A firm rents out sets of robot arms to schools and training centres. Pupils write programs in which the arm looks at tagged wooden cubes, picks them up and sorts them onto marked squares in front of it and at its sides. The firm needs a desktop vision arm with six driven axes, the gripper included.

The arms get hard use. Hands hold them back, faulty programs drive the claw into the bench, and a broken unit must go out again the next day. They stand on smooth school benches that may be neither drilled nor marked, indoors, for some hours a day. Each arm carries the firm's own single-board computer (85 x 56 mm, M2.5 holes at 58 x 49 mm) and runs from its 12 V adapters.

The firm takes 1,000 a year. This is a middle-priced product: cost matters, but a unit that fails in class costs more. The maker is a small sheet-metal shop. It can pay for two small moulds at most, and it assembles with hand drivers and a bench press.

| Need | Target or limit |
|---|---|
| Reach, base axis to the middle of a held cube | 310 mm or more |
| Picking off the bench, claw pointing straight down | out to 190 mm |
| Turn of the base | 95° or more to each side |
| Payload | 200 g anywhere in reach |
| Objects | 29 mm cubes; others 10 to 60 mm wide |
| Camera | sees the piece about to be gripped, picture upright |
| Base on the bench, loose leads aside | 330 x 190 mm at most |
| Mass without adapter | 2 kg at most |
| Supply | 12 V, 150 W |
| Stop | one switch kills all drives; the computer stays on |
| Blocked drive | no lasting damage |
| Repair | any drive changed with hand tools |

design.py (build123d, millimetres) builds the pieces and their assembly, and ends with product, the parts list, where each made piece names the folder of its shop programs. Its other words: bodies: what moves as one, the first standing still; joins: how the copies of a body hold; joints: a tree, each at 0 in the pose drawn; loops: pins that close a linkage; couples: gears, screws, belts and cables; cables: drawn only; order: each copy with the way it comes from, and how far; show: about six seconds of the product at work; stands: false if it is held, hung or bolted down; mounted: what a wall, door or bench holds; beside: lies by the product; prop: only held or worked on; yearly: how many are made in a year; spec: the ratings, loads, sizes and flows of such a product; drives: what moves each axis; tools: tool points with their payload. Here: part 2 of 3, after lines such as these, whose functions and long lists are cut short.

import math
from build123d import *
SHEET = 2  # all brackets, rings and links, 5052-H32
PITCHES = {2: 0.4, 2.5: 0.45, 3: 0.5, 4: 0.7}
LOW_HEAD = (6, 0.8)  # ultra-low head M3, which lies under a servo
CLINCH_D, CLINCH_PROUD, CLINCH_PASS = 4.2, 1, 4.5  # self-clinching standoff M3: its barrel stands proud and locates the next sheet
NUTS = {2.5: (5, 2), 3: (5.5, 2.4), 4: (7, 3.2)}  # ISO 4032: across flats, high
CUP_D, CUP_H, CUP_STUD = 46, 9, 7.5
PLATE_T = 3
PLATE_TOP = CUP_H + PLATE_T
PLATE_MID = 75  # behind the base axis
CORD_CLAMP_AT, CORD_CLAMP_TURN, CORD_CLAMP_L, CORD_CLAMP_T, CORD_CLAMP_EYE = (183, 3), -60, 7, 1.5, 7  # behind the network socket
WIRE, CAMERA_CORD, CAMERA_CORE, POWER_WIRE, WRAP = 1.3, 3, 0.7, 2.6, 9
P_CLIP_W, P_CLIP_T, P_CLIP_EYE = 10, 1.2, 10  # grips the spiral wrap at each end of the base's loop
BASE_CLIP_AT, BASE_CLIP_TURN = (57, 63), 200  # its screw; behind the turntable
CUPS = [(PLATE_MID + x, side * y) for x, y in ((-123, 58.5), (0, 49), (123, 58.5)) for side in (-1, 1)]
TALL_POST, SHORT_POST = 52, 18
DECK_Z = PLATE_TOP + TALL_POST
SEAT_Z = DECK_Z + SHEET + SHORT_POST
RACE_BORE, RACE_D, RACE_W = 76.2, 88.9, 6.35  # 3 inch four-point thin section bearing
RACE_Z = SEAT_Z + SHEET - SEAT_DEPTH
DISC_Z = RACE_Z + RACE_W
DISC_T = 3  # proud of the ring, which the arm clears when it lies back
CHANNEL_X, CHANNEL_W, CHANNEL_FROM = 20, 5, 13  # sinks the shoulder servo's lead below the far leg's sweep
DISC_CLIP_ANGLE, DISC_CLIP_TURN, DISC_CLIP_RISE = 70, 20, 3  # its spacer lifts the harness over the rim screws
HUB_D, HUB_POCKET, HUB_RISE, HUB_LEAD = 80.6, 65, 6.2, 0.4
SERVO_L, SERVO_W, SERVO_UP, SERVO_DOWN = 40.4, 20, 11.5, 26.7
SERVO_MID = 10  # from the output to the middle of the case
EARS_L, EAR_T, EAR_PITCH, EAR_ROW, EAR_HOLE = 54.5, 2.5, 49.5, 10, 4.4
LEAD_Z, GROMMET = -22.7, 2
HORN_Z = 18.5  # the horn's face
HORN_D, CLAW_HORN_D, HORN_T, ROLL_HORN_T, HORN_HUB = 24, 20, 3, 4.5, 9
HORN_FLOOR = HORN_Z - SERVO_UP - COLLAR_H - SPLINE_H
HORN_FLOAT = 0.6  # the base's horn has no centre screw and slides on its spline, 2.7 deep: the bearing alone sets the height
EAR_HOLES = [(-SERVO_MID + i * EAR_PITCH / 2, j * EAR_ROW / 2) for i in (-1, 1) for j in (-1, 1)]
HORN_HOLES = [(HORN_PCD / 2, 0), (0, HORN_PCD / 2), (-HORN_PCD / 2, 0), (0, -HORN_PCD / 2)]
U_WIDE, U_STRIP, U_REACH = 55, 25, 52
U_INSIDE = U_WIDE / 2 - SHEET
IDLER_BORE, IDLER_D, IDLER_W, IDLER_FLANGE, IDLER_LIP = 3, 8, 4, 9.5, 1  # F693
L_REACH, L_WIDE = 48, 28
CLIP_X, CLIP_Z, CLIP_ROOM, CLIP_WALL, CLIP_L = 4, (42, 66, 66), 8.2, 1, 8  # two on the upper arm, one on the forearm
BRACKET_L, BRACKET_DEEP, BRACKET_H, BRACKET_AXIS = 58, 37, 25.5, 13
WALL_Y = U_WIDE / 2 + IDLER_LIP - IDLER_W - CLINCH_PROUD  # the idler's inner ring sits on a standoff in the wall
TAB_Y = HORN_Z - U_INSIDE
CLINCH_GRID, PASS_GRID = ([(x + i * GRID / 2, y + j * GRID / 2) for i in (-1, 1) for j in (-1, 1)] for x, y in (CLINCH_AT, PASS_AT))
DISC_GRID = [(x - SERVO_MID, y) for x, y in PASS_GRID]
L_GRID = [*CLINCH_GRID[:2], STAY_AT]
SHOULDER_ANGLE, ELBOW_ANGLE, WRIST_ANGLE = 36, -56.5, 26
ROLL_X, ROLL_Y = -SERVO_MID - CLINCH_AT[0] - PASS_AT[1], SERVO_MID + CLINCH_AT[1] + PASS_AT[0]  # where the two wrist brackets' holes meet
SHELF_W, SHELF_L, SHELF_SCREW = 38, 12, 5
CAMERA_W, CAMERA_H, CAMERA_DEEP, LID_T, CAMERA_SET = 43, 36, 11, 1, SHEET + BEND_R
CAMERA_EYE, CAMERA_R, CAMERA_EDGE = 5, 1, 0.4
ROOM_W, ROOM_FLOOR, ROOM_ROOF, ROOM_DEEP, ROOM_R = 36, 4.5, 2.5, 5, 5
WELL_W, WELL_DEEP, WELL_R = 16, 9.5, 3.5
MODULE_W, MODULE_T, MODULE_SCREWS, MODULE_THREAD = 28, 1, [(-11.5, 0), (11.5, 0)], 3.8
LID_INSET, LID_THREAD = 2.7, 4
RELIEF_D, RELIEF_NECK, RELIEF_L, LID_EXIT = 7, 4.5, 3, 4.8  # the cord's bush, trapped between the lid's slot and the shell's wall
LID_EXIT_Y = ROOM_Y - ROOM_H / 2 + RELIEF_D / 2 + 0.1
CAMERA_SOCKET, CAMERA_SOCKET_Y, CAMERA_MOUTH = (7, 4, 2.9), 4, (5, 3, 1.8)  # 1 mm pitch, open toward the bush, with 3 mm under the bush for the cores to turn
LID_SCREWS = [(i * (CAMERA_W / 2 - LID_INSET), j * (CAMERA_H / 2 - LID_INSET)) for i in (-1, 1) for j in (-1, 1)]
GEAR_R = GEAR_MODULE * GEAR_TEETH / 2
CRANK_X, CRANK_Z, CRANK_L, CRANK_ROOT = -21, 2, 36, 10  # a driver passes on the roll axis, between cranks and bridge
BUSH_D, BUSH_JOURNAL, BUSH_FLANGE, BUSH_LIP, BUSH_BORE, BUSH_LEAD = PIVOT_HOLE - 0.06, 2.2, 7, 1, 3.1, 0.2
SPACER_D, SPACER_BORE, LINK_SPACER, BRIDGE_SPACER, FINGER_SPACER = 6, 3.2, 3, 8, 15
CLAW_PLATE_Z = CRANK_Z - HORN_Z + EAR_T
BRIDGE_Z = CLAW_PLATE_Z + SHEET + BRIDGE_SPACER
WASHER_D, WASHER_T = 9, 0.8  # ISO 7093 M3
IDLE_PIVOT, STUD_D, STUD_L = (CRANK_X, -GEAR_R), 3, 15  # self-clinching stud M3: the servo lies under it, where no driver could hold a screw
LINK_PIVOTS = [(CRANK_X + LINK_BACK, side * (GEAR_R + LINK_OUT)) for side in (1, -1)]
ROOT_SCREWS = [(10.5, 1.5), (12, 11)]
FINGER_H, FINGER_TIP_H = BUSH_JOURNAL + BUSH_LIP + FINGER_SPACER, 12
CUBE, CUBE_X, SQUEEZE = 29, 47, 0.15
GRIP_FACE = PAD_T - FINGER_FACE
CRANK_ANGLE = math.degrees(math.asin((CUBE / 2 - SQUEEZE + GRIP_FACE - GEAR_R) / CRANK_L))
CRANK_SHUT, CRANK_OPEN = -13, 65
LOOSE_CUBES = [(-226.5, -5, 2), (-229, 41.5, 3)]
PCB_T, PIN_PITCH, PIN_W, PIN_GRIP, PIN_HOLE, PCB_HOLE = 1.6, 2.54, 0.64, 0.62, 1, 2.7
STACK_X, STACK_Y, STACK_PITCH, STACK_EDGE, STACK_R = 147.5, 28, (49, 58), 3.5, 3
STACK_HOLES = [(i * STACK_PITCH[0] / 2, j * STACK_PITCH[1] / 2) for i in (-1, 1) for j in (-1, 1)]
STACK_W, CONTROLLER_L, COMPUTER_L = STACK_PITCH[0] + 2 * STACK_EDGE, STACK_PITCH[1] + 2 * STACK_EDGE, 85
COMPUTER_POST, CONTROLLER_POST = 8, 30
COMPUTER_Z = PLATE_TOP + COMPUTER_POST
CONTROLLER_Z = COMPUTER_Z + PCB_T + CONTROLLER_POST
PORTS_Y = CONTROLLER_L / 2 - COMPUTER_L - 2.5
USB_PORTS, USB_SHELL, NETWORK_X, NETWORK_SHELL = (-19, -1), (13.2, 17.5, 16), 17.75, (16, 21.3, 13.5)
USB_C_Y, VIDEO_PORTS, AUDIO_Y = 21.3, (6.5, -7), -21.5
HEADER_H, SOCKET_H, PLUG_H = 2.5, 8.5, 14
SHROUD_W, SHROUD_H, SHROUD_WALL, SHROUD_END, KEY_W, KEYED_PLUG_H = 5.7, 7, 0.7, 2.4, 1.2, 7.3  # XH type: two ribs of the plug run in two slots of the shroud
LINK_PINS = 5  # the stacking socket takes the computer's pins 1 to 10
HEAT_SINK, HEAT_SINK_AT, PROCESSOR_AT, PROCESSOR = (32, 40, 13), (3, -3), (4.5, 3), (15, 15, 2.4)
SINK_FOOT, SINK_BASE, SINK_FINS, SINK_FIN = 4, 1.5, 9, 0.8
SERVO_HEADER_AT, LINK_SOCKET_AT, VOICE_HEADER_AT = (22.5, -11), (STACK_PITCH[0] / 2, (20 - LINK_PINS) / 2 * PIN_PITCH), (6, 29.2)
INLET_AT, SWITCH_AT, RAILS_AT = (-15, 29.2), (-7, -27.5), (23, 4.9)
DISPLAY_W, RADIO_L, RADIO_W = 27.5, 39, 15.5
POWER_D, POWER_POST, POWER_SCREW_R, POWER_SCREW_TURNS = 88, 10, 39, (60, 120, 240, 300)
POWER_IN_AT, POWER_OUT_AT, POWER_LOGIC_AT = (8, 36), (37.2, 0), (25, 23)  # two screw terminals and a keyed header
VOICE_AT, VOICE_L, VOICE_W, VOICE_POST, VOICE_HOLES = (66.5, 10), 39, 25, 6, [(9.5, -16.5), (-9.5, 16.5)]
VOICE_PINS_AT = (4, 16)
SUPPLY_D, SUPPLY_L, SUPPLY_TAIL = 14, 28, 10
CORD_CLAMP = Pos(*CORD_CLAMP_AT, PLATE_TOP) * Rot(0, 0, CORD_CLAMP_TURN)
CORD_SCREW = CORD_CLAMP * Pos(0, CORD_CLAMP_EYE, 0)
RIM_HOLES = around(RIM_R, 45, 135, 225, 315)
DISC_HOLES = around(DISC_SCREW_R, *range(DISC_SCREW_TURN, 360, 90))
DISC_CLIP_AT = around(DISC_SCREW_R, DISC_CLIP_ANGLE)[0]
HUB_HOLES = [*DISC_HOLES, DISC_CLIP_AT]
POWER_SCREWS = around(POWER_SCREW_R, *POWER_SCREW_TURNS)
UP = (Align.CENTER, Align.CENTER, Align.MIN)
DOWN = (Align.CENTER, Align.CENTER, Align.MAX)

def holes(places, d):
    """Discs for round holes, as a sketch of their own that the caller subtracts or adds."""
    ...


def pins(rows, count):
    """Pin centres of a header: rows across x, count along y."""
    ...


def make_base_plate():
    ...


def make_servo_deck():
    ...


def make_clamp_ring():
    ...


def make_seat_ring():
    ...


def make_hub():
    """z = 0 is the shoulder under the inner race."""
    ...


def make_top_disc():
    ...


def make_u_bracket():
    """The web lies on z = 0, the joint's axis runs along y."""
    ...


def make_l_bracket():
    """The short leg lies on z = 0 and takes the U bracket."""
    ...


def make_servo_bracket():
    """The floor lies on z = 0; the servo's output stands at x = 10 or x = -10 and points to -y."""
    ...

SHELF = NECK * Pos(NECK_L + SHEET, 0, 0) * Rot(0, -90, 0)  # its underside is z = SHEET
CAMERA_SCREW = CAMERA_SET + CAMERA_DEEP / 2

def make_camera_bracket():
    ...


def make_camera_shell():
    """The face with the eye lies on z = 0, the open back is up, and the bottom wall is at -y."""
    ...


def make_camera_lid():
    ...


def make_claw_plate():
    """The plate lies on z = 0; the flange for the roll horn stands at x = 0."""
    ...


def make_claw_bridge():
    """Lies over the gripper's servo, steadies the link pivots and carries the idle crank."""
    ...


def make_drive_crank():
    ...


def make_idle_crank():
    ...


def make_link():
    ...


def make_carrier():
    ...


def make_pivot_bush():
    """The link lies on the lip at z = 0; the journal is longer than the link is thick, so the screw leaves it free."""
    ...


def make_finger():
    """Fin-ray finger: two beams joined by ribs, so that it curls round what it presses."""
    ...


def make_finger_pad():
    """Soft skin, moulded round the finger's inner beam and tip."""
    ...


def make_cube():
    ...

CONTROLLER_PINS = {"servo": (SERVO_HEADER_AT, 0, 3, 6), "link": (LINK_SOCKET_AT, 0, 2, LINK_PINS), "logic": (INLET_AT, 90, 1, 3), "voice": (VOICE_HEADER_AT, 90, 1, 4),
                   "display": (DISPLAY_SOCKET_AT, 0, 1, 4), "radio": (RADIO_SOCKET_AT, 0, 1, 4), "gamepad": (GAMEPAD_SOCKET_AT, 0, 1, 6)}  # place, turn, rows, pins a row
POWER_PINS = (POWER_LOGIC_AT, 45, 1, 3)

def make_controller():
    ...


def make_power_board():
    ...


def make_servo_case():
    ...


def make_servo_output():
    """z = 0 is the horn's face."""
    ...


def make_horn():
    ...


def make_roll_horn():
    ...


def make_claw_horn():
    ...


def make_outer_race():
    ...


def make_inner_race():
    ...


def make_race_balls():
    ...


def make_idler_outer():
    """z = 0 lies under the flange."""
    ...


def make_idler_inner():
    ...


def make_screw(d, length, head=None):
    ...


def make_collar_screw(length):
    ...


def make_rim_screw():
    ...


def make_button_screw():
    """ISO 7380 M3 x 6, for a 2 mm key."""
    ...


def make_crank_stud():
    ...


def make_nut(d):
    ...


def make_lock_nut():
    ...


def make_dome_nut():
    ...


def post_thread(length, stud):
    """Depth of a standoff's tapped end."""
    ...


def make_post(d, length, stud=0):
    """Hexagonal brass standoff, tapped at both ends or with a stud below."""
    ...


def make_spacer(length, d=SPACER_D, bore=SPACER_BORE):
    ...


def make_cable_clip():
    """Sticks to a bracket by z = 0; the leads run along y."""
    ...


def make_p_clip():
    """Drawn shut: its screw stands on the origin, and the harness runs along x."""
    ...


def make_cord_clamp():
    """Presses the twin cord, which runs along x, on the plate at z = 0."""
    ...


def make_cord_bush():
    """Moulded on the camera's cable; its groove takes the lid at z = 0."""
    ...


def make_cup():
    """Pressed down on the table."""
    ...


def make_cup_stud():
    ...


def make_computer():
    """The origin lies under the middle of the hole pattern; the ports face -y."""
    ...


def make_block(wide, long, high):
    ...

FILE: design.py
def make_port(size, mouths, deep):
    """Tin shell of a socket, open at y = 0; mouths: wide, high, middle above the board."""
    with BuildPart() as shell:
        Box(*size, align=(Align.CENTER, Align.MIN, Align.MIN))
        for wide, high, z in mouths:
            with Locations((0, 0, z)):
                Box(wide, deep, high, align=(Align.CENTER, Align.MIN, Align.CENTER), mode=Mode.SUBTRACT)
    return shell.part


USB_MOUTHS, USB_DEEP = [(12.4, 5.2, 4), (12.4, 5.2, 12.5)], 9
NETWORK_MOUTH, NETWORK_DEEP = (14.6, 11.6, 6.8), 14


def make_usb_tongue():
    with BuildPart() as tongue:
        with Locations((0, USB_DEEP, 0)):
            Box(USB_MOUTHS[0][0], 1, USB_MOUTHS[0][1], align=(Align.CENTER, Align.MAX, Align.CENTER))
            Box(11, USB_DEEP - 0.3, 1.9, align=(Align.CENTER, Align.MAX, Align.MIN))
    return tongue.part


def make_network_insert():
    wide, high, _ = NETWORK_MOUTH
    with BuildPart() as insert:
        Box(wide, NETWORK_DEEP, high, align=(Align.CENTER, Align.MIN, Align.CENTER))
        Box(11.8, NETWORK_DEEP - 1, 8, align=(Align.CENTER, Align.MIN, Align.CENTER), mode=Mode.SUBTRACT)
    return insert.part


def make_audio_jack():
    with BuildPart() as jack:
        Box(7, 12, 6, align=(Align.CENTER, Align.MIN, Align.MIN))
        with Locations(Pos(0, 0, 3) * Rot(90, 0, 0)):
            Cylinder(2.9, 2.5, align=UP)
            Cylinder(3.5 / 2, 20, mode=Mode.SUBTRACT)
    return jack.part


def make_header(rows, count, tail=3):
    """2.54 pin header; z = 0 is the board's top."""
    with BuildPart() as header:
        Box(rows * PIN_PITCH, count * PIN_PITCH, HEADER_H, align=UP)
        with Locations(*[(x, y, -tail) for x, y in pins(rows, count)]):
            Box(PIN_W, PIN_W, tail + HEADER_H + 6, align=UP)
    return header.part


def make_socket(count, rows=1, high=SOCKET_H):
    with BuildPart() as socket:
        Box(rows * PIN_PITCH, count * PIN_PITCH, high, align=UP)
        with Locations(*pins(rows, count)):
            Box(PIN_W, PIN_W, 3, align=DOWN)
            with Locations((0, 0, high)):
                Box(PIN_GRIP, PIN_GRIP, 6.5, align=DOWN, mode=Mode.SUBTRACT)
    return socket.part


def make_servo_plug():
    """Plus is the middle pin, so a plug turned round does no harm."""
    with BuildPart() as plug:
        Box(PIN_PITCH - 0.1, 3 * PIN_PITCH - 0.1, PLUG_H, align=UP)
        with Locations(*pins(1, 3)):
            Box(PIN_GRIP, PIN_GRIP, 6.5, align=UP, mode=Mode.SUBTRACT)
    return plug.part


def plug_outline(count, play):
    """A keyed plug from above, with its two ribs on +x."""
    with BuildSketch(mode=Mode.PRIVATE) as outline:
        Rectangle(SHROUD_W - 2 * SHROUD_WALL - play, count * PIN_PITCH + SHROUD_END - 2 * SHROUD_WALL - play)
        with Locations(*pins(1, count)[::count - 1]):
            Rectangle(SHROUD_W / 2, KEY_W - play, align=(Align.MIN, Align.CENTER))
    return outline.sketch


def make_keyed_header(count, tail=3):
    """z = 0 is the board's top."""
    room = plug_outline(count, 0)
    with BuildPart() as header:
        Box(SHROUD_W, count * PIN_PITCH + SHROUD_END, SHROUD_H, align=UP)
        with BuildSketch(Plane.XY.offset(HEADER_H)) as pocket:
            add(room)
        extrude(pocket.sketch, amount=SHROUD_H, mode=Mode.SUBTRACT)
        with Locations(*[(x, y, -tail) for x, y in pins(1, count)]):
            Box(PIN_W, PIN_W, tail + SHROUD_H - 0.5, align=UP)
    return header.part


def make_keyed_plug(count):
    outline = plug_outline(count, 0.2)
    with BuildPart() as plug:
        extrude(outline, amount=KEYED_PLUG_H)
        with Locations(*pins(1, count)):
            Box(PIN_GRIP, PIN_GRIP, SHROUD_H - HEADER_H, align=UP, mode=Mode.SUBTRACT)
    return plug.part


def make_heat_sink():
    """Its foot sticks to the processor at z = 0; the fins run along x."""
    wide, long, high = HEAT_SINK
    with BuildPart() as sink:
        with Locations(Vector(PROCESSOR_AT) - Vector(HEAT_SINK_AT)):
            Box(*PROCESSOR[:2], SINK_FOOT, align=UP)
        with Locations((0, 0, SINK_FOOT)):
            Box(wide, long, SINK_BASE, align=UP)
            with GridLocations(0, (long - SINK_FIN) / (SINK_FINS - 1), 1, SINK_FINS):
                Box(wide, SINK_FIN, high, align=UP)
    return sink.part


def make_module(long, wide):
    """A plug-in board on four pins; z = 0 is the top of its socket."""
    with BuildPart() as module:
        Box(PIN_PITCH, 4 * PIN_PITCH, HEADER_H, align=UP)
        with BuildSketch(Plane.XY.offset(HEADER_H)) as outline:
            with Locations((long / 2 - 2, 0)):
                RectangleRounded(long, wide, 1)
        extrude(outline.sketch, amount=1.2)
        with Locations(*[(x, y, -6) for x, y in pins(1, 4)]):
            Box(PIN_W, PIN_W, 6 + HEADER_H + 2, align=UP)
    return module.part


def make_voice_module():
    header = make_keyed_header(4, 0)
    with BuildPart() as module:
        with BuildSketch() as outline:
            RectangleRounded(VOICE_W, VOICE_L, 2)
            add(holes(VOICE_HOLES, PCB_HOLE), mode=Mode.SUBTRACT)
        extrude(outline.sketch, amount=PCB_T)
        with Locations((0, 0, PCB_T)):
            Box(7, 7, 1, align=UP)
            with Locations((-5, 8)):
                Cylinder(3, 3, align=UP)  # microphone
            with Locations(Pos(VOICE_PINS_AT) * Rot(0, 0, 90)):
                add(header)
    return module.part


def make_camera_module():
    """z = 0 is the board's face; the autofocus lens looks down -z."""
    with BuildPart() as module:
        with BuildSketch() as outline:
            RectangleRounded(MODULE_W, MODULE_W - 4, 2)
            add(holes(MODULE_SCREWS, 2.2), mode=Mode.SUBTRACT)
        extrude(outline.sketch, amount=MODULE_T)
        Box(8.5, 8.5, WELL_DEEP - ROOM_DEEP - 0.3, align=DOWN)
        with Locations((0, CAMERA_SOCKET_Y, MODULE_T + CAMERA_SOCKET[2] / 2)):
            Box(*CAMERA_SOCKET, align=(Align.CENTER, Align.MIN, Align.CENTER))
            Box(*CAMERA_MOUTH, align=(Align.CENTER, Align.MIN, Align.CENTER), mode=Mode.SUBTRACT)
    return module.part


def make_board_plug():
    """Goes into the camera's socket along +y."""
    wide, deep, high = CAMERA_MOUTH
    with BuildPart() as plug:
        Box(wide + 0.02, deep, high, align=(Align.CENTER, Align.MIN, Align.CENTER))
        Box(CAMERA_SOCKET[0], 2, high + 0.6, align=(Align.CENTER, Align.MAX, Align.CENTER))
    return plug.part


def make_camera_lens():
    with BuildPart() as lens:
        with Locations((0, 0, ROOM_DEEP - WELL_DEEP + 0.3)):
            Cylinder(CAMERA_EYE / 2 - 0.2, 1.5, align=DOWN)
    return lens.part


def make_usb_plug():
    """Type C; it goes into its socket along +y."""
    with BuildPart() as plug:
        Box(8.3, 6.5, 2.5, align=(Align.CENTER, Align.MIN, Align.CENTER))
        with BuildSketch(Plane.XZ) as grip:
            SlotOverall(11.5, 6)
        extrude(grip.sketch, amount=17)
    return plug.part


def make_supply_socket():
    """In-line socket for a keyed four-pin power DIN plug, along z."""
    with BuildPart() as socket:
        Cylinder(SUPPLY_D / 2, SUPPLY_L, align=UP)
        Cone(3.5, SUPPLY_D / 2, SUPPLY_TAIL, align=DOWN)
        with BuildSketch(Plane.XY.offset(SUPPLY_L)) as mouth:
            Circle(10.2 / 2)
            Circle(8.8 / 2, mode=Mode.SUBTRACT)
            add(holes([(side * x, y) for x, y in ((2.9, -1.2), (2.5, 2)) for side in (-1, 1)], 1.6))
            with Locations((0, -4)):
                Rectangle(2.2, 2)  # key
        extrude(mouth.sketch, amount=-8, mode=Mode.SUBTRACT)
    return socket.part


# ---------------------------------------------------------------- where things stand
FLIP = Rot(180, 0, 0)
SHOULDER = Pos(0, 0, DISC_Z + DISC_T + BRACKET_AXIS)
UPPER_ARM = SHOULDER * Rot(0, SHOULDER_ANGLE, 0)
ELBOW = UPPER_ARM * Pos(0, 0, 2 * U_REACH)
FOREARM = ELBOW * Rot(0, ELBOW_ANGLE, 0)
WRIST_AXIS = FOREARM * Pos(0, 0, L_REACH + U_REACH)
WRIST = WRIST_AXIS * Rot(0, WRIST_ANGLE, 0)
ROLL = WRIST * Pos(ROLL_X, ROLL_Y, 2 * BRACKET_AXIS)
CLAW = ROLL * Pos(-U_INSIDE, 0, 0)

# Shoulder, elbow, wrist and roll: the output points to -y and the case runs to -x.
JOINTS = [SHOULDER, FOREARM * Rot(0, 90, 0), WRIST, ROLL * Rot(0, 0, -90) * Rot(0, 180, 0)]
BRACKETS = [JOINTS[0] * Pos(-SERVO_MID, 0, -BRACKET_AXIS)] + [j * Pos(-SERVO_MID, 0, BRACKET_AXIS) * Rot(0, 180, 0) for j in JOINTS[1:]]
DECK = Pos(0, 0, DECK_Z) * Rot(0, 0, 90)
SERVOS = [DECK * Pos(0, 0, SHEET), *[j * Pos(0, TAB_Y, 0) * Rot(90, 0, 0) for j in JOINTS], CLAW * Pos(CRANK_X, GEAR_R, CRANK_Z - HORN_Z) * Rot(0, 0, 90)]
FORKS = [UPPER_ARM, ELBOW, WRIST_AXIS]
U_BRACKETS = [UPPER_ARM * Pos(0, 0, U_REACH) * Rot(0, 180, 0), UPPER_ARM * Pos(0, 0, U_REACH), FOREARM * Pos(0, 0, L_REACH)]
CRANKS = [CLAW * Pos(CRANK_X, side * GEAR_R, CRANK_Z) * Rot(0, 0, 180 - side * CRANK_ANGLE) for side in (1, -1)]
LINKS = [CLAW * Pos(x, y, CRANK_Z) * Rot(0, 0, 180 - side * CRANK_ANGLE) for (x, y), side in zip(LINK_PIVOTS, (1, -1))]
HORNS = [SERVOS[0] * Pos(0, 0, HORN_Z), *[f * Pos(0, -U_INSIDE, 0) * Rot(90, 0, 0) for f in FORKS], CLAW * Rot(0, -90, 0), CRANKS[0]]
HORN_FACES = [HORNS[0] * Pos(0, 0, HORN_FLOAT), *HORNS[1:]]
IDLERS = [f * Pos(0, U_WIDE / 2, 0) * Rot(-90, 0, 0) for f in FORKS]
P_CLIPS = [Pos(*BASE_CLIP_AT, PLATE_TOP) * Rot(0, 0, BASE_CLIP_TURN - 90), Pos(*DISC_CLIP_AT, DISC_Z + DISC_T + DISC_CLIP_RISE) * Rot(0, 0, DISC_CLIP_TURN)]
FINGER_Z = BUSH_JOURNAL - FINGER_H / 2
FINGERS = [c * Pos(CRANK_L, 0, FINGER_Z) * Rot(0, 0, side * CRANK_ANGLE) * Rot(90 + side * 90, 0, 0) for c, side in zip(CRANKS, (1, -1))]
FINGER_PIVOTS = [arm * Pos(CRANK_L, 0, 0) for pair in zip(CRANKS, LINKS) for arm in pair]
FINGER_ROOTS = [f * Pos(p) * Rot(90 + side * 90, 0, 0) * Pos(0, 0, -FINGER_Z) for f, side in zip(FINGERS, (1, -1)) for p in ROOT_SCREWS]
CAMERA_FOOT = ROLL * Pos(WALL_Y, -SERVO_MID, 0) * Rot(0, 90, 0) * Rot(0, 0, 180)
CAMERA = CAMERA_FOOT * SHELF * Pos(CAMERA_SET, 0, -CAMERA_H / 2) * Rot(0, 90, 0) * Rot(0, 0, -90)
COMPUTER = Pos(STACK_X, STACK_Y, COMPUTER_Z + PCB_T)
CONTROLLER = Pos(STACK_X, STACK_Y, CONTROLLER_Z + PCB_T)
VOICE = Pos(*VOICE_AT, PLATE_TOP + VOICE_POST + PCB_T)
POWER = Pos(0, 0, PLATE_TOP + POWER_POST + PCB_T)
ON_CONTROLLER = {name: CONTROLLER * Pos(at) * Rot(0, 0, turn) for name, (at, turn, _, _) in CONTROLLER_PINS.items()}
SERVO_PLUGS = [ON_CONTROLLER["servo"] * Pos(0, y, HEADER_H) * Rot(0, 0, 90) for _, y in pins(1, 6)]
GPIO = COMPUTER * Pos(LINK_SOCKET_AT[0], 0, 0)
LOGIC_HEADERS = [POWER * Pos(POWER_LOGIC_AT) * Rot(0, 0, POWER_PINS[1]), ON_CONTROLLER["logic"]]
LOGIC_PLUGS = [header * Pos(0, 0, HEADER_H) for header in LOGIC_HEADERS]
VOICE_PLUGS = [ON_CONTROLLER["voice"] * Pos(0, 0, HEADER_H), VOICE * Pos(*VOICE_PINS_AT, HEADER_H) * Rot(0, 0, 90)]
BOARD_PLUG = CAMERA * Pos(0, CAMERA_SOCKET_Y, CAMERA_DEEP - ROOM_DEEP + MODULE_T + CAMERA_SOCKET[2] / 2)
SIDE_PORTS = [COMPUTER * Pos(-STACK_W / 2 - 1, y, 0) * Rot(0, 0, -90) for y in (USB_C_Y, *VIDEO_PORTS)]
SUPPLY = Pos(230, 62, SUPPLY_D / 2) * Rot(-90, 0, 0)  # lies on the table behind the boards
BOARD_POSTS = [Pos(STACK_X + x, STACK_Y + y, PLATE_TOP) for x, y in STACK_HOLES] + [Pos(VOICE_AT[0] + x, VOICE_AT[1] + y, PLATE_TOP) for x, y in VOICE_HOLES]
WEBS = [u * Pos(p) for u in U_BRACKETS[1:] for p in HORN_HOLES]
EARS = [s * Pos(*p, EAR_T) for s in SERVOS[:5] for p in EAR_HOLES] + [SERVOS[5] * Pos(p) * FLIP for p in EAR_HOLES]  # the claw's servo hangs under its plate
FLOOR_STANDOFFS = [b * Pos(*p, SHEET) * FLIP for b, grid in zip(BRACKETS[1:], (L_GRID, CLINCH_GRID)) for p in grid]
WALL_STANDOFFS = [b * Pos(side * SERVO_MID, WALL_Y - SHEET, BRACKET_AXIS) * Rot(-90, 0, 0) for b, side in zip([*BRACKETS, BRACKETS[3]], (1, -1, -1, -1, 1))]

if __name__ == "__main__":
    servo_case, servo_output, black_horn = make_servo_case(), make_servo_output(), make_horn()
    servo_bracket, u_bracket, link, carrier, bush = make_servo_bracket(), make_u_bracket(), make_link(), make_carrier(), make_pivot_bush()
    finger, pad, cube, cup, cup_stud = make_finger(), make_finger_pad(), make_cube(), make_cup(), make_cup_stud()
    idler_outer, idler_inner, ear_screw = make_idler_outer(), make_idler_inner(), make_collar_screw(10)
    clinch_standoff, disc_standoff = (make_spacer(sheet + CLINCH_PROUD, CLINCH_D, 3) for sheet in (SHEET, DISC_T))
    m2x4, m25x6, m25x5 = make_screw(2, 4), make_screw(2.5, 6), make_screw(2.5, 5)
    m3x4, m3x5, m3x6, m3x8, m3x10, m3x25, m3x28 = (make_screw(3, length) for length in (4, 5, 6, 8, 10, 25, 28))
    low_screw, m25_nut, m3_nut, lock_nut, dome_nut = make_screw(3, 4, LOW_HEAD), make_nut(2.5), make_nut(3), make_lock_nut(), make_dome_nut()
    tall_post, short_post, power_post = make_post(3, TALL_POST), make_post(3, SHORT_POST, 6), make_post(3, POWER_POST, 6)
    computer_post, controller_post, voice_post = (make_post(2.5, length, 6) for length in (COMPUTER_POST, CONTROLLER_POST, VOICE_POST))
    link_spacer, bridge_spacer, finger_spacer = (make_spacer(length) for length in (LINK_SPACER, BRIDGE_SPACER, FINGER_SPACER))
    usb_shell, usb_tongue, small_port = make_port(USB_SHELL, USB_MOUTHS, USB_DEEP), make_usb_tongue(), make_port((8.9, 7.4, 3.2), [(8.3, 2.48, 1.6)], 6.5)
    servo_plug, logic_plug, voice_plug, logic_header, module_socket = make_servo_plug(), make_keyed_plug(3), make_keyed_plug(4), make_keyed_header(3), make_socket(4)
    cable_clip, p_clip, rim_screw = make_cable_clip(), make_p_clip(), make_rim_screw()
    under_carrier = Pos(0, 0, BUSH_JOURNAL - FINGER_H - SHEET) * FLIP
    assembly = Compound(children=[
        Pos(PLATE_MID, 0, CUP_H) * make_base_plate(),  # Base plate-1
        *[Pos(p) * cup for p in CUPS],  # Suction cup
        *[Pos(p) * cup_stud for p in CUPS],  # Cup stud
        *[Pos(*p, PLATE_TOP) * dome_nut for p in CUPS],  # Dome nut
        *[Pos(*p, PLATE_TOP) * tall_post for p in RIM_HOLES],  # Tall standoff
        *[Pos(*p, CUP_H) * FLIP * m3x8 for p in RIM_HOLES],  # Standoff screw
        DECK * make_servo_deck(),  # Servo deck-1
        *[Pos(*p, DECK_Z + SHEET) * short_post for p in RIM_HOLES],  # Short standoff
        Pos(0, 0, SEAT_Z) * make_seat_ring(),  # Seat ring-1
        Pos(0, 0, RACE_Z) * make_outer_race(),  # Outer race-1
        Pos(0, 0, RACE_Z) * make_race_balls(),  # Race balls-1
        Pos(0, 0, RACE_Z) * make_inner_race(),  # Inner race-1
        Pos(0, 0, RACE_Z) * make_hub(),  # Hub-1
        Pos(0, 0, DISC_Z) * make_top_disc(),  # Top disc-1
        Pos(0, 0, DISC_Z) * make_clamp_ring(),  # Clamp ring-1
        *[Pos(*p, DISC_Z + SHEET) * rim_screw for p in RIM_HOLES],  # Rim screw
        *[Pos(*p, DISC_Z + DISC_T) * m3x8 for p in DISC_HOLES],  # Disc screw
        *[Pos(*p, DISC_Z) * disc_standoff for p in DISC_GRID],  # Disc standoff
        *[s * servo_case for s in SERVOS],  # Servo case
        *[h * servo_output for h in HORNS],  # Servo output
        *[h * black_horn for h in HORN_FACES[:4]],  # Horn
        HORNS[4] * make_roll_horn(),  # Roll horn-1
        HORNS[5] * make_claw_horn(),  # Claw horn-1
        *[h * m3x6 for h in (*HORNS[1:4], HORNS[5])],  # Centre screw
        HORNS[4] * make_button_screw(),  # Claw screw-1
        *[h * Pos(*p, SHEET) * m3x5 for h in HORN_FACES for p in HORN_HOLES if h is not HORNS[4] or p[0] <= 0],  # Horn screw
        *[ear * ear_screw for ear in EARS],  # Ear screw
        *[ear * Pos(0, 0, -EAR_T - SHEET) * FLIP * Rot(0, 0, 30) * lock_nut for ear in EARS],  # Ear nut
        *[b * servo_bracket for b in BRACKETS],  # Servo bracket
        *[place * clinch_standoff for place in WALL_STANDOFFS + FLOOR_STANDOFFS],  # Clinch standoff
        *[b * Pos(*p, SHEET) * low_screw for b in BRACKETS[::3] for p in PASS_GRID],  # Low screw
        *[BRACKETS[1] * Pos(*p, -SHEET) * FLIP * m3x4 for p in L_GRID],  # Back screw
        *[u * u_bracket for u in U_BRACKETS],  # U bracket
        U_BRACKETS[2] * FLIP * make_l_bracket(),  # L bracket-1
        *[w * Pos(0, 0, -SHEET) * FLIP * m3x10 for w in WEBS],  # Web screw
        *[w * Pos(0, 0, SHEET) * lock_nut for w in WEBS],  # Web nut
        *[i * idler_outer for i in IDLERS],  # Idler outer ring
        *[i * idler_inner for i in IDLERS],  # Idler inner ring
        *[i * Pos(0, 0, IDLER_LIP) * m3x8 for i in IDLERS],  # Idler screw
        *[arm * Pos(CLIP_X, U_WIDE / 2, z) * Rot(-90, 0, 0) * cable_clip for arm, z in zip((UPPER_ARM, UPPER_ARM, FOREARM), CLIP_Z)],  # Cable clip
        *[place * p_clip for place in P_CLIPS],  # P clip
        P_CLIPS[1] * Pos(0, 0, -DISC_CLIP_RISE) * make_spacer(DISC_CLIP_RISE),  # Clip spacer-1
        P_CLIPS[1] * Pos(0, 0, 2 * P_CLIP_T) * make_screw(3, 14),  # Clip screw-1
        CAMERA_FOOT * make_camera_bracket(),  # Camera bracket-1
        *[CAMERA_FOOT * Pos(0, side * SERVO_MID, SHEET) * m3x4 for side in (-1, 1)],  # Foot screw
        CAMERA * make_camera_shell(),  # Camera shell-1
        CAMERA * Pos(0, 0, CAMERA_DEEP) * make_camera_lid(),  # Camera lid-1
        CAMERA * Pos(0, LID_EXIT_Y, CAMERA_DEEP) * make_cord_bush(),  # Cord bush-1
        CAMERA * Pos(0, 0, CAMERA_DEEP - ROOM_DEEP) * make_camera_module(),  # Camera module-1
        CAMERA * Pos(0, 0, CAMERA_DEEP - ROOM_DEEP) * make_camera_lens(),  # Camera lens-1
        BOARD_PLUG * make_board_plug(),  # Board plug-1
        *[CAMERA * Pos(*p, CAMERA_DEEP - ROOM_DEEP + MODULE_T) * m2x4 for p in MODULE_SCREWS],  # Camera screw
        *[CAMERA * Pos(*p, CAMERA_DEEP + LID_T) * m2x4 for p in LID_SCREWS],  # Camera screw
        *[CAMERA_FOOT * SHELF * Pos(CAMERA_SCREW, side * SHELF_SCREW, SHEET) * m25x6 for side in (-1, 1)],  # Shelf screw
        CLAW * Pos(0, 0, CLAW_PLATE_Z) * make_claw_plate(),  # Claw plate-1
        CLAW * Pos(0, 0, BRIDGE_Z) * make_claw_bridge(),  # Claw bridge-1
        *[CLAW * Pos(*p, CLAW_PLATE_Z + SHEET) * bridge_spacer for p in LINK_PIVOTS],  # Bridge spacer
        *[CLAW * Pos(*p, BRIDGE_Z + SHEET) * link_spacer for p in [*LINK_PIVOTS, IDLE_PIVOT]],  # Link spacer
        CLAW * Pos(*IDLE_PIVOT, BRIDGE_Z) * make_crank_stud(),  # Crank stud-1
        CRANKS[0] * make_drive_crank(),  # Drive crank-1
        CRANKS[1] * make_idle_crank(),  # Idle crank-1
        *[place * link for place in LINKS],  # Link
        *[place * bush for place in [*LINKS, *FINGER_PIVOTS, CRANKS[1]]],  # Pivot bush
        CRANKS[1] * Pos(0, 0, BUSH_JOURNAL) * make_spacer(WASHER_T, WASHER_D),  # Crank washer-1
        *[place * Pos(0, 0, -BUSH_LIP - FINGER_SPACER) * finger_spacer for place in FINGER_PIVOTS],  # Finger spacer
        *[f * Pos(0, 0, side * z - SHEET / 2) * carrier for f, side in zip(FINGERS, (-1, 1)) for z in ((FINGER_H + SHEET) / 2, -(FINGER_H + SHEET) / 2)],  # Carrier
        *[f * finger for f in FINGERS],  # Finger
        *[f * pad for f in FINGERS],  # Finger pad
        *[place * Pos(0, 0, BUSH_JOURNAL) * m3x25 for place in LINKS],  # Pivot screw
        *[place * Pos(0, 0, BUSH_JOURNAL + SHEET) * m3x28 for place in FINGER_PIVOTS + FINGER_ROOTS],  # Finger screw
        *[CLAW * Pos(*p, CLAW_PLATE_Z) * FLIP * lock_nut for p in LINK_PIVOTS],  # Lock nut
        *[place * under_carrier * lock_nut for place in FINGER_PIVOTS + FINGER_ROOTS],  # Lock nut
        CRANKS[1] * Pos(0, 0, BUSH_JOURNAL + WASHER_T) * lock_nut,  # Lock nut-11
        FINGERS[1] * Pos(CUBE_X, SQUEEZE - GRIP_FACE - CUBE / 2, 3) * cube,  # Cube-1
        *[Pos(x, y, CUBE / 2) * Rot(0, 0, turn) * cube for x, y, turn in LOOSE_CUBES],  # Cube
        *[Pos(*p, PLATE_TOP) * power_post for p in POWER_SCREWS],  # Power standoff
        *[Pos(*p, CUP_H) * FLIP * m3_nut for p in POWER_SCREWS],  # Standoff nut
        POWER * Pos(0, 0, -PCB_T) * make_power_board(),  # Power board-1
        *[POWER * Pos(p) * m3x6 for p in POWER_SCREWS],  # Power screw
        *[place * computer_post for place in BOARD_POSTS[:4]],  # Computer standoff
        *[place * voice_post for place in BOARD_POSTS[4:]],  # Voice standoff
        *[place * Pos(0, 0, -PLATE_T) * FLIP * m25_nut for place in BOARD_POSTS],  # Board nut
        VOICE * Pos(0, 0, -PCB_T) * make_voice_module(),  # Voice module-1
        COMPUTER * Pos(0, 0, -PCB_T) * make_computer(),  # Computer-1
        *[COMPUTER * Pos(x, PORTS_Y, 0) * usb_shell for x in USB_PORTS],  # USB shell
        *[COMPUTER * Pos(USB_PORTS[0], PORTS_Y, z) * usb_tongue for _, _, z in USB_MOUTHS],  # USB2 tongue
        *[COMPUTER * Pos(USB_PORTS[1], PORTS_Y, z) * usb_tongue for _, _, z in USB_MOUTHS],  # USB3 tongue
        COMPUTER * Pos(NETWORK_X, PORTS_Y, 0) * make_port(NETWORK_SHELL, [NETWORK_MOUTH], NETWORK_DEEP),  # Network shell-1
        COMPUTER * Pos(NETWORK_X, PORTS_Y, NETWORK_MOUTH[2]) * make_network_insert(),  # Network insert-1
        *[place * small_port for place in SIDE_PORTS],  # Side port
        COMPUTER * Pos(-STACK_W / 2, AUDIO_Y, 0) * Rot(0, 0, -90) * make_audio_jack(),  # Audio jack-1
        COMPUTER * Pos(PROCESSOR_AT) * make_block(*PROCESSOR),  # Processor-1
        COMPUTER * Pos(*HEAT_SINK_AT, PROCESSOR[2]) * make_heat_sink(),  # Heat sink-1
        *[COMPUTER * Pos(x, y, 0) * make_block(14, 10, 1.1) for x, y in ((4.5, -13), (-3, -26.5))],  # Computer chip
        GPIO * make_header(2, 20, 0),  # Computer header-1
        *[COMPUTER * Pos(p) * controller_post for p in STACK_HOLES],  # Controller standoff
        CONTROLLER * Pos(0, 0, -PCB_T) * make_controller(),  # Controller-1
        *[place * Pos(p) * m25x5 for place, pattern in ((CONTROLLER, STACK_HOLES), (VOICE, VOICE_HOLES)) for p in pattern],  # Board screw
        ON_CONTROLLER["servo"] * make_header(3, 6),  # Servo header-1
        ON_CONTROLLER["link"] * Pos(0, 0, -PCB_T) * FLIP * make_socket(LINK_PINS, 2, CONTROLLER_POST - HEADER_H),  # Stacking socket-1
        *[place * logic_header for place in LOGIC_HEADERS],  # Logic header
        ON_CONTROLLER["voice"] * make_keyed_header(4),  # Voice header-1
        *[ON_CONTROLLER[name] * module_socket for name in ("display", "radio")],  # Module socket
        ON_CONTROLLER["gamepad"] * make_socket(6),  # Gamepad socket-1
        ON_CONTROLLER["display"] * Pos(0, 0, SOCKET_H) * make_module(DISPLAY_W, DISPLAY_W),  # Display board-1
        ON_CONTROLLER["display"] * Pos(12.5, 0, SOCKET_H + HEADER_H + 1.2) * make_block(19.3, 26.7, 1.5),  # Display glass-1
        ON_CONTROLLER["radio"] * Pos(0, 0, SOCKET_H) * make_module(RADIO_L, RADIO_W),  # Radio module-1

        ON_CONTROLLER["radio"] * Pos(22, 0, SOCKET_H + HEADER_H + 1.2) * make_block(27, 13, 1),  # Radio chip-1
        *[place * servo_plug for place in SERVO_PLUGS],  # Servo plug
        *[place * logic_plug for place in LOGIC_PLUGS],  # Logic plug
        *[place * voice_plug for place in VOICE_PLUGS],  # Voice plug
        SIDE_PORTS[0] * Pos(0, 0, 1.6) * make_usb_plug(),  # Camera plug-1
        SUPPLY * make_supply_socket(),  # Supply socket-1
        CORD_CLAMP * make_cord_clamp(),  # Cord clamp-1
        *[place * Pos(0, 0, z) * m3x10 for place, z in ((CORD_SCREW, CORD_CLAMP_T), (P_CLIPS[0], 2 * P_CLIP_T))],  # Cord screw
        *[place * Pos(0, 0, -PLATE_T) * FLIP * lock_nut for place in (CORD_SCREW, P_CLIPS[0])],  # Lock nut
    ])


# ---------------------------------------------------------------- cables
LANE = WIRE + 0.1
HARNESS_R = 3.25  # five servo leads lie on this circle, round the camera's cable
SERVO_COLOURS = ("#e8b81c plastic", "#d2381c plastic", "#5a3420 plastic")  # signal, plus, ground
RED, BLACK, WHITE = "#c0281e plastic", "black plastic", "white plastic"
TERMINAL_PITCH, TERMINAL_MOUTH, TERMINAL_EYE = 5, 4, 4
WORLD = Location()
FRAMES = {"base": WORLD, "turntable": WORLD, "upper arm": UPPER_ARM, "forearm": FOREARM, "wrist": WRIST, "claw": CLAW}


def spot(frame, *p):
    return (frame * Pos(*p)).position


def way(frame, *d):
    return spot(frame, *d) - frame.position


def route(body, *points):
    """Points of a cable's way, in the frame of the body that they move with."""
    return [(body, spot(FRAMES[body], *p)) for p in points]


def headings(points, first, last):
    """A cable's direction at each of its points; a point in a clip brings its own."""
    at = [point[1] for point in points]
    free = [first, *[(b - a).normalized() + (c - b).normalized() for a, b, c in zip(at, at[1:], at[2:])], last]
    return [Vector(point[2] if point[2:] else heading).normalized() for point, heading in zip(points, free)]


def cable(d, finish, points, first=None, last=None):
    """A cable through the points, leaving the first and reaching the last along the given directions."""
    tidy = lambda v: [round(x, 2) for x in v]
    return {"d": d, "finish": finish, "through": [[point[0], tidy(point[1]), tidy(w)] for point, w in zip(points, headings(points, first, last))]}


def side_by_side(points, starts, ends, d, first=None, last=None):
    """Ways of wires that run together along the points, each from its own start to its own end."""
    centre = lambda row: ("", (row[0][1] + row[-1][1]) / 2, *row[0][2:])
    along = headings([centre(starts), *points, centre(ends)], first, last)
    across, spread = starts[-1][1] - starts[0][1], []
    for w in along[1:]:
        across = (across - w * across.dot(w)).normalized()
        spread.append(across * (d + 0.1))
    goal, middle = ends[-1][1] - ends[0][1], (len(starts) - 1) / 2
    twist = math.degrees(math.atan2(across.cross(goal).dot(along[-1]), across.dot(goal)))  # taken up in the last stretches, so that each wire keeps its own pin
    spread = [s.rotate(Axis((0, 0, 0), w), twist * max(0, 1 - (len(points) - k) / 3)) for k, (s, w) in enumerate(zip(spread, along[1:]))]
    return [[(*start[:2], along[0]), *[(point[0], point[1] + s * (k - middle), w) for point, s, w in zip(points, spread, along[1:])], (*end[:2], along[-1])]
            for k, (start, end) in enumerate(zip(starts, ends))]


def lead(colours, d, points, starts, ends, first, last):
    return [cable(d, colour, wire) for colour, wire in zip(colours, side_by_side(points, starts, ends, d, first, last))]


def plug_ends(plug, count, high=KEYED_PLUG_H):
    return [("base", spot(plug, x, y, high)) for x, y in pins(1, count)][::-1]


def terminal_ends(board, at, turn, count):
    frame = board * Pos(at) * Rot(0, 0, turn)
    return [("base", spot(frame, TERMINAL_MOUTH, (k - (count - 1) / 2) * TERMINAL_PITCH, TERMINAL_EYE)) for k in range(count)]


def in_p_clip(body, clip, sense):
    return [(body, spot(clip, sense * x * P_CLIP_W / 2, P_CLIP_EYE, WRAP / 2 + P_CLIP_T), way(clip, sense, 0, 0)) for x in (-1, 1)]


def in_clip(body, z):
    return [(body, spot(FRAMES[body], CLIP_X, U_WIDE / 2 + CLIP_WALL + CLIP_ROOM / 2, z + end * CLIP_L / 2), way(FRAMES[body], 0, 0, 1)) for end in (-1, 1)]


# The harness, stretch by stretch. A loop between two clips feeds each joint, so that no pull reaches a plug
# Free length, and what the whole range takes of it: base 365 for 195, shoulder 74 for 70, elbow 104 for 96. The disc's clip holds the wrap 2.8 over the rim screws.
# The rest of the base's loop is for its bends: round the turntable, the wrap keeps a radius of 3.5 diameters or more through the whole turn.
STRETCHES = {
    "arch": route("base", (172, 22, 88), (162, 38, 94), (139, 52, 92), (106, 56, 87), (74, 48, 82), (59, 41, 63)),  # below the arm's sweep
    "drop": route("base", (57, 37, 42)),
    "base clip": route("base", (54, 42, 24)) + in_p_clip("base", P_CLIPS[0], 1),
    "base loop": route("base", (43, 94, 14), (54, 121, 10), (78, 140, 10), (105, 147, 20), (127, 144, 41), (137, 133, 67), (134, 117, 92))
    + route("turntable", (118, 98, 110), (95, 81, 118), (69, 66, 116), (47, 57, 109), (28, 50, 104)),
    "disc clip": in_p_clip("turntable", P_CLIPS[1], -1),
    "shoulder loop": route("turntable", (-11, 39, 111)) + route("upper arm", (-19, 37, 4), (-18, 35, 15), (1, 33, 29))  # room to turn round when the arm leans back
    + in_clip("upper arm", CLIP_Z[0]) + in_clip("upper arm", CLIP_Z[1]),
    "elbow loop": route("upper arm", (6, 35, 90), (5, 37, 108)) + route("forearm", (11, 35, 21), (6, 33, 47)) + in_clip("forearm", CLIP_Z[2]),
}
TRUNK = [point for stretch in STRETCHES.values() for point in stretch]
TRUNK = [(*point[:2], w) for point, w in zip(TRUNK, headings(TRUNK, (-0.2, 0.7, 0.6), None))]


def up_to(name):
    """How many points the harness has at the end of that stretch."""
    return sum(len(stretch) for stretch in list(STRETCHES.values())[:list(STRETCHES).index(name) + 1])


def in_harness(radius, angle, count):
    """One wire's way in the harness, at that place of its section."""
    across, points = Vector(1, 0, 0), []
    for body, p, w in TRUNK[:count]:
        across = (across - w * across.dot(w)).normalized()
        points.append((body, p + across.rotate(Axis((0, 0, 0), w), angle) * radius, w))
    return points


IN_CHANNEL = [("turntable", Vector(CHANNEL_X, y, DISC_Z + DISC_T / 2), Vector(0, -1, 0)) for y in (30, 25)]
# For each servo: its body, its place on the header, its seat in the harness, the stretch that it leaves after, and its own way from there.
# From the last clip, free length and what the ranges take: elbow 74 for 66, wrist 60 for 53, roll 71 for 62, gripper 145 for 127, camera 130 for 115.
SERVO_LEADS = [
    ("base", 3, None, "arch", route("base", (52, 42, 47), (36, 45, 43), (12, 38, 43), (1, 24, 43))),
    ("turntable", 5, 96, "base loop", route("turntable", (21, 41, 99.5)) + IN_CHANNEL
     + route("turntable", (19.5, 18, 99), (16, 21, 114), (23, 21, 122), (30, 16, 117), (25, 13, 108))),
    ("forearm", 0, 240, "shoulder loop", route("upper arm", (11, 35, 83), (20, 36, 96), (27, 31, 101), (29, 22, 98), (23, 15, 95))),
    ("wrist", 2, 168, "elbow loop", route("forearm", (10, 31, 79), (20, 31, 83), (29, 24, 86)) + route("wrist", (28, 16, 3))),
    ("wrist", 4, 24, "elbow loop", route("forearm", (1, 37, 86)) + route("wrist", (0, 42, 6), (-1, 40, 17), (-2, 31, 25))),
    ("claw", 1, 312, "elbow loop", route("forearm", (4, 43, 85)) + route("wrist", (-11, 66, -2), (-34, 80, -10))
     + route("claw", (-8, 68, -40), (-18, 54, -41), (-21, 39, -39))),
]


def servo_lead(servo, home, place, seat, stretch, own_way):
    seats = [(0.8, 120 * j) if seat is None else (HARNESS_R, seat + 24 * j) for j in (-1, 0, 1)]
    shared = [in_harness(*s, up_to(stretch)) for s in seats]
    ends = [(home, spot(servo, SERVO_L / 2 - SERVO_MID + GROMMET, j * LANE, LEAD_Z)) for j in (-1, 0, 1)]
    tails = side_by_side(own_way, [wire[-1] for wire in shared], ends, WIRE, last=way(servo, -1, 0, 0))
    return [cable(WIRE, colour, [start, *wire, *tail[1:]], (0, 0, 1)) for colour, start, wire, tail in zip(SERVO_COLOURS, plug_ends(SERVO_PLUGS[place], 3, PLUG_H), shared, tails)]


BUSH_INSIDE = CAMERA * Pos(0, LID_EXIT_Y, CAMERA_DEEP - 1)
CAMERA_WAY = ([("base", spot(SIDE_PORTS[0], 0, -17, 1.6))] + route("base", (86, 45, 27), (73, 38, 32), (62, 37, 31)) + TRUNK[up_to("drop"):]
              + route("forearm", (6, 34, 83)) + route("wrist", (13, 35, 3), (22, 35, 22), (38, 26, 57), (34, 15, 72))
              + [("wrist", spot(BUSH_INSIDE, 0, 0, z), way(CAMERA, 0, 0, -1)) for z in (1 + LID_T + RELIEF_L, 0)])
CAMERA_CORES = [cable(CAMERA_CORE, colour, [("wrist", spot(BUSH_INSIDE, 0.7 * x, 0, 0)), ("wrist", spot(BUSH_INSIDE, 0.8 * x, 2.4, -2.4), way(CAMERA, 0, 1, 0)),
                                            ("wrist", spot(BOARD_PLUG, x, -2, 0))], way(CAMERA, 0, 0, -1), way(CAMERA, 0, 1, 0))
                for colour, x in zip((RED, WHITE, "#2f7d55 plastic", BLACK), (-1.5, -0.5, 0.5, 1.5))]
CORD_WAY = (route("base", (16, 52, 28), (38, 56, 29), (56, 57, 29), (76, 56, 25), (100, 52, 16), (125, 49, 13.6), (148, 44, 13.6), (167, 27, 13.6))
            + [("base", spot(CORD_CLAMP, x * CORD_CLAMP_L, 0, POWER_WIRE / 2), way(CORD_CLAMP, 1, 0, 0)) for x in (-1, 1)]
            + route("base", (192, -20, 14.5), (200, -36, 15), (213, -40, 14), (221, -31, 6), (213, -6, 3), (214, 15, 3), (225, 36, 4)))
CABLES = [
    *[wire for servo, run in zip(SERVOS, SERVO_LEADS) for wire in servo_lead(servo, *run)],
    cable(WRAP, "#e9dfd6 plastic", TRUNK[:up_to("disc clip")]),
    cable(CAMERA_CORD, "black rubber", CAMERA_WAY, (-1, 0, 0)),
    *CAMERA_CORES,
    *lead([BLACK] * 4, WIRE, route("base", (152, 63, 69), (148, 71, 62), (138, 68, 42), (108, 60, 32), (87, 46, 37), (74, 32, 38)),  # voice module
          plug_ends(VOICE_PLUGS[0], 4), plug_ends(VOICE_PLUGS[1], 4), (0, 0, 1), (0, 0, -1)),
    *lead([RED, BLACK, WHITE], WIRE, route("base", (31, 22, 41), (50, 22, 43), (72, 32, 45), (103, 58, 46), (114, 68, 53), (119, 70, 62), (126, 64, 70)),  # logic and stop
          plug_ends(LOGIC_PLUGS[0], 3), plug_ends(LOGIC_PLUGS[1], 3), (0, 0, 1), (0, 0, -1)),
    *lead([RED, BLACK, RED], POWER_WIRE, route("base", (57, 4, 28), (76, 14, 27), (95, 28, 20), (117, 38, 17), (142, 37, 17), (170, 36, 17), (190, 36, 26), (191, 35, 46)),
          terminal_ends(POWER, POWER_OUT_AT, 0, 3), terminal_ends(CONTROLLER, RAILS_AT, 0, 3), (1, 0, 0), (-1, 0, 0)),  # rail A, ground and rail B, under the computer
    *lead(["black rubber"] * 2, POWER_WIRE, CORD_WAY, terminal_ends(POWER, POWER_IN_AT, 90, 2),
          [("base", spot(SUPPLY, side * POWER_WIRE / 2, 0, -SUPPLY_TAIL)) for side in (-1, 1)], (0, 1, 0), (0, 1, 0)),
]


# ---------------------------------------------------------------- product
ANODISED = "black anodised"


def some(name, first, last=None):
    return [f"{name}-{k}" for k in range(first, (last or first) + 1)]


def thread(d, start, end, male=False):
    return {"male": male, "d": d, "pitch": PITCHES[d], "from": list(start), "to": list(end)}


def tapped(d, places, z0, z1):
    return [thread(d, (x, y, z0), (x, y, z1)) for x, y in places]


def made(folder, threads=(), material="aluminium 5052-H32", finish=ANODISED):
    return {"folder": folder, "material": material, "finish": finish, **({"threads": list(threads)} if threads else {})}


def bought(name, material, finish, grams, threads=()):
    return {"bought": name, "material": material, "finish": finish, "grams": grams, **({"threads": list(threads)} if threads else {})}


def standard(name, finish="zinc steel"):
    return {"bought": name, "finish": finish}


def standoff(d, length, grams, stud=0):
    deep = post_thread(length, stud)
    foot = thread(d, (0, 0, -1.5 * PITCHES[d]), (0, 0, -stud), True) if stud else thread(d, (0, 0, 0), (0, 0, deep))
    name = f"male-female hexagon standoff M{d} x {length} + {stud}" if stud else f"hexagon standoff M{d} x {length}, female-female"
    return bought(f"{name}, {NUTS[d][0]} across flats, brass", "brass", "brass", grams, [foot, thread(d, (0, 0, length), (0, 0, length - deep))])


def put(copies, frame=WORLD, toward=(0, 0, 1), travel=30):
    return {"put": [copies] if isinstance(copies, str) else copies, "from": [round(v, 5) for v in way(frame, *toward)], "travel": travel}


def group(name, *steps):
    return {"group": name, "steps": list(steps)}


def hinge(name, on, moves, frame, axis, span=None):
    return {"name": name, "type": "hinge", "on": on, "moves": moves, "at": list(frame.position), "axis": list(way(frame, *axis)), **({"range": span} if span else {})}


def travel(angle, sweep=180):
    """The sweep that the controller allows, counted from the pose as drawn, which lies at that angle from the servo's middle."""
    return [-sweep / 2 - angle, sweep / 2 - angle]


BELOW = (0, 0, -1)
HORN_NAMES = [*some("Horn", 1, 4), "Roll horn-1", "Claw horn-1"]
HORN_SCREWS = [some("Horn screw", a, b) for a, b in ((1, 4), (5, 8), (9, 12), (13, 16), (17, 19), (20, 23))]
COMPUTER_PARTS = ["Computer-1", *some("USB shell", 1, 2), *some("USB2 tongue", 1, 2), *some("USB3 tongue", 1, 2), "Network shell-1", "Network insert-1",
                  *some("Side port", 1, 3), "Audio jack-1", "Processor-1", *some("Computer chip", 1, 2), "Computer header-1"]
INSERTS = {**{f"USB{n + 1} tongue-{k}": f"USB shell-{n}" for n in (1, 2) for k in (1, 2)}, "Network insert-1": "Network shell-1"}
CLINCHED = {1: (some("Clinch standoff", 1), []), 2: (some("Clinch standoff", 2), some("Clinch standoff", 6, 8)),  # in each servo bracket's wall and floor
            3: (some("Clinch standoff", 3), some("Clinch standoff", 9, 12)), 4: (some("Clinch standoff", 4, 5), [])}
SOLDERED = ["Servo header-1", "Logic header-2", "Voice header-1", *some("Module socket", 1, 2), "Gamepad socket-1"]
CENTRE_SCREWS = [[], *[[screw] for screw in (*some("Centre screw", 1, 3), "Claw screw-1", "Centre screw-4")]]


def case_of(k):
    return [f"Servo case-{k}", *some("Ear screw", 4 * k - 3, 4 * k), *some("Ear nut", 4 * k - 3, 4 * k)]


def output_of(k):
    return [f"Servo output-{k}", HORN_NAMES[k - 1], *CENTRE_SCREWS[k - 1], *HORN_SCREWS[k - 1]]


def idler_of(k):
    return [f"Idler inner ring-{k}", f"Clinch standoff-{k}", f"Idler screw-{k}"]


def finger_screws(k):
    return some("Finger screw", 2 * k - 1, 2 * k) + some("Finger screw", 2 * k + 3, 2 * k + 4)


def finger_nuts(k):
    return some("Lock nut", 2 * k + 1, 2 * k + 2) + some("Lock nut", 2 * k + 5, 2 * k + 6)


def finger_of(k):
    return [f"Finger-{k}", f"Finger pad-{k}", *some("Carrier", 2 * k - 1, 2 * k), *some("Pivot bush", 2 * k + 1, 2 * k + 2), *some("Finger spacer", 2 * k - 1, 2 * k),
            *finger_screws(k), *finger_nuts(k)]


def fit_servo(k, toward):
    """The servo goes between its bracket's tabs, is screwed by its ears and, at the pitch joints, gets its horn."""
    servo = SERVOS[k - 1]
    steps = [put([f"Servo case-{k}", f"Servo output-{k}"], servo, toward, 45)]
    for ear in sorted(range(4), key=lambda n: EAR_HOLES[n][1] * toward[1]):  # those by the bracket's floor first
        n = 4 * k - 3 + ear
        steps += [put(f"Ear screw-{n}", servo), {"put": [f"Ear nut-{n}"], "path": [list(way(servo, 0, 0, -6)), list(way(servo, *toward) * (-30 if k == 1 else 30))]}]
    return [*steps, put(HORN_NAMES[k - 1], servo)] if k in (2, 3, 4) else steps


def clinch(k):
    """A servo bracket gets its standoffs under the press, after anodising."""
    wall, floor = CLINCHED[k]
    return [put(f"Servo bracket-{k}", BRACKETS[k - 1]), put(wall, BRACKETS[k - 1], (0, -1, 0), 5), *([put(floor, BRACKETS[k - 1])] if floor else [])]


def fork(k):
    """The loose U bracket gets its idler bearing under the bench press: an anvil backs the leg, and the ram bears on the flange."""
    return group(f"fork {k}", put(f"U bracket-{k}"), put([f"Idler outer ring-{k}", f"Idler inner ring-{k}"], IDLERS[k - 1]))


def close_fork(k):
    """The fork has been sprung over horn and standoff; now a screw in its bearing, and the horn screws in the other leg."""
    return [put(f"Idler screw-{k}", IDLERS[k - 1]), put([*CENTRE_SCREWS[k], *HORN_SCREWS[k]], HORNS[k])]


def jaw(k, crank):
    """Built on its back in a nest, the screws' heads down: the claw's underside is up, and each piece drops over the screws."""
    drop = lambda copies: put(copies, CLAW, BELOW)
    return [group(f"finger {k}", put(f"Finger-{k}"), put(f"Finger pad-{k}", FINGERS[k - 1], (1, 0, 0), 60)),  # the two leave the second mould as one
            group(f"jaw {k}", put(finger_screws(k)), drop(f"Carrier-{2 * k - 1}"), drop(crank), drop(f"Link-{k}"), drop(some("Pivot bush", 2 * k + 1, 2 * k + 2)),
                  drop(some("Finger spacer", 2 * k - 1, 2 * k)), drop(f"@finger {k}"), drop(f"Carrier-{2 * k}"), drop(finger_nuts(k)))]


SERVO = "hobby servo standard 60 g, digital, 270 deg, 2 N m, 6.8 V 2.6 A, metal gears"
RACE = f"thin section bearing {RACE_BORE} x {RACE_D} x {RACE_W}, four-point, 5.5 kN"
IDLER = "flanged ball bearing F693ZZ 3 x 8 x 4"
PI = "Raspberry Pi 4B single-board computer, 4 GB, 5 V 3 A"
CUP = f"suction cup {CUP_D} mm, clear PVC, with M4 stud"
LENS = "USB camera module 1080p autofocus, 5 V 1 W"
OLED = "OLED display module 0.96 inch, I2C, 3.3 V"  # its header runs GND, VCC, SCL, SDA
RADIO = "Bluetooth serial module, 5 V"  # HC-06 type: its header runs VCC, GND, TXD, RXD
TIN = "stainless steel"
horn_threads = lambda t: tapped(3, HORN_HOLES, 0, -t)
GRIP_RANGE = [CRANK_SHUT - CRANK_ANGLE, CRANK_OPEN - CRANK_ANGLE]
TOOL_POINT = spot(CLAW, CRANK_X - CRANK_L - CUBE_X, 0, 0)
DRIVEN = ["base", "shoulder", "elbow", "wrist pitch", "wrist roll", "grip"]

product = {
    "name": "Desktop six-servo vision arm",
    "yearly": 1000,
    "pieces": {
        "Base plate": made("base_plate"),
        "Servo deck": made("servo_deck"),
        "Seat ring": made("seat_ring"),
        "Clamp ring": made("clamp_ring"),
        "Hub": made("hub", tapped(3, HUB_HOLES, HUB_RISE, -SHEET), "aluminium 6061-T6"),
        "Top disc": made("top_disc"),
        "Servo bracket": made("servo_bracket"),
        "U bracket": made("u_bracket"),
        "L bracket": made("l_bracket"),
        "Camera bracket": made("camera_bracket"),
        "Camera shell": made("camera_shell", tapped(2, LID_SCREWS, CAMERA_DEEP, CAMERA_DEEP - LID_THREAD)
                             + tapped(2, MODULE_SCREWS, CAMERA_DEEP - ROOM_DEEP, CAMERA_DEEP - ROOM_DEEP - MODULE_THREAD)
                             + [thread(2.5, *[(side * SHELF_SCREW, y - CAMERA_H / 2, CAMERA_DEEP / 2) for y in (0, ROOM_FLOOR)]) for side in (-1, 1)], "aluminium 6061-T6"),
        "Camera lid": made("camera_lid"),
        "Claw plate": made("claw_plate"),
        "Claw bridge": made("claw_bridge"),
        "Drive crank": made("drive_crank", material="aluminium 6061-T6"),
        "Idle crank": made("idle_crank", material="aluminium 6061-T6"),
        "Link": made("link"),
        "Carrier": made("carrier"),
        "Pivot bush": made("pivot_bush", material="brass C360", finish="nickel"),
        "Finger": made("finger", material="TPU", finish="#86c3d6 plastic"),
        "Finger pad": made("finger_pad", material="TPU", finish="#b0201e plastic"),
        "Cube": {**bought(f"tagged wooden cube {CUBE} mm", "beech", "beech", 17), "prop": True},
        "Controller": made("controller", material="FR4", finish="#2f7d55 plastic"),
        "Power board": made("power_board", material="FR4", finish=BLACK),
        "Servo case": bought(SERVO, "pa6, glass-filled", BLACK, 58.8),
        "Servo output": bought(SERVO, "brass", "brass", 1.2, [thread(3, (0, 0, -HORN_FLOOR), (0, 0, -HORN_FLOOR - 6))]),
        "Horn": bought(f"servo disc horn 25T, {HORN_D} mm, black aluminium", "aluminium", ANODISED, 3, horn_threads(HORN_T)),
        "Roll horn": bought(f"servo disc horn 25T, {HORN_D} mm, heavy, bright aluminium", "aluminium", "aluminium", 5, horn_threads(ROLL_HORN_T)),
        "Claw horn": bought(f"servo disc horn 25T, {CLAW_HORN_D} mm, black aluminium", "aluminium", ANODISED, 2.1, horn_threads(HORN_T)),
        "Outer race": bought(RACE, "bearing steel", "ground steel", 28),
        "Inner race": bought(RACE, "bearing steel", "ground steel", 25),
        "Race balls": bought(RACE, "steel balls in a brass cage", "brass", 9),
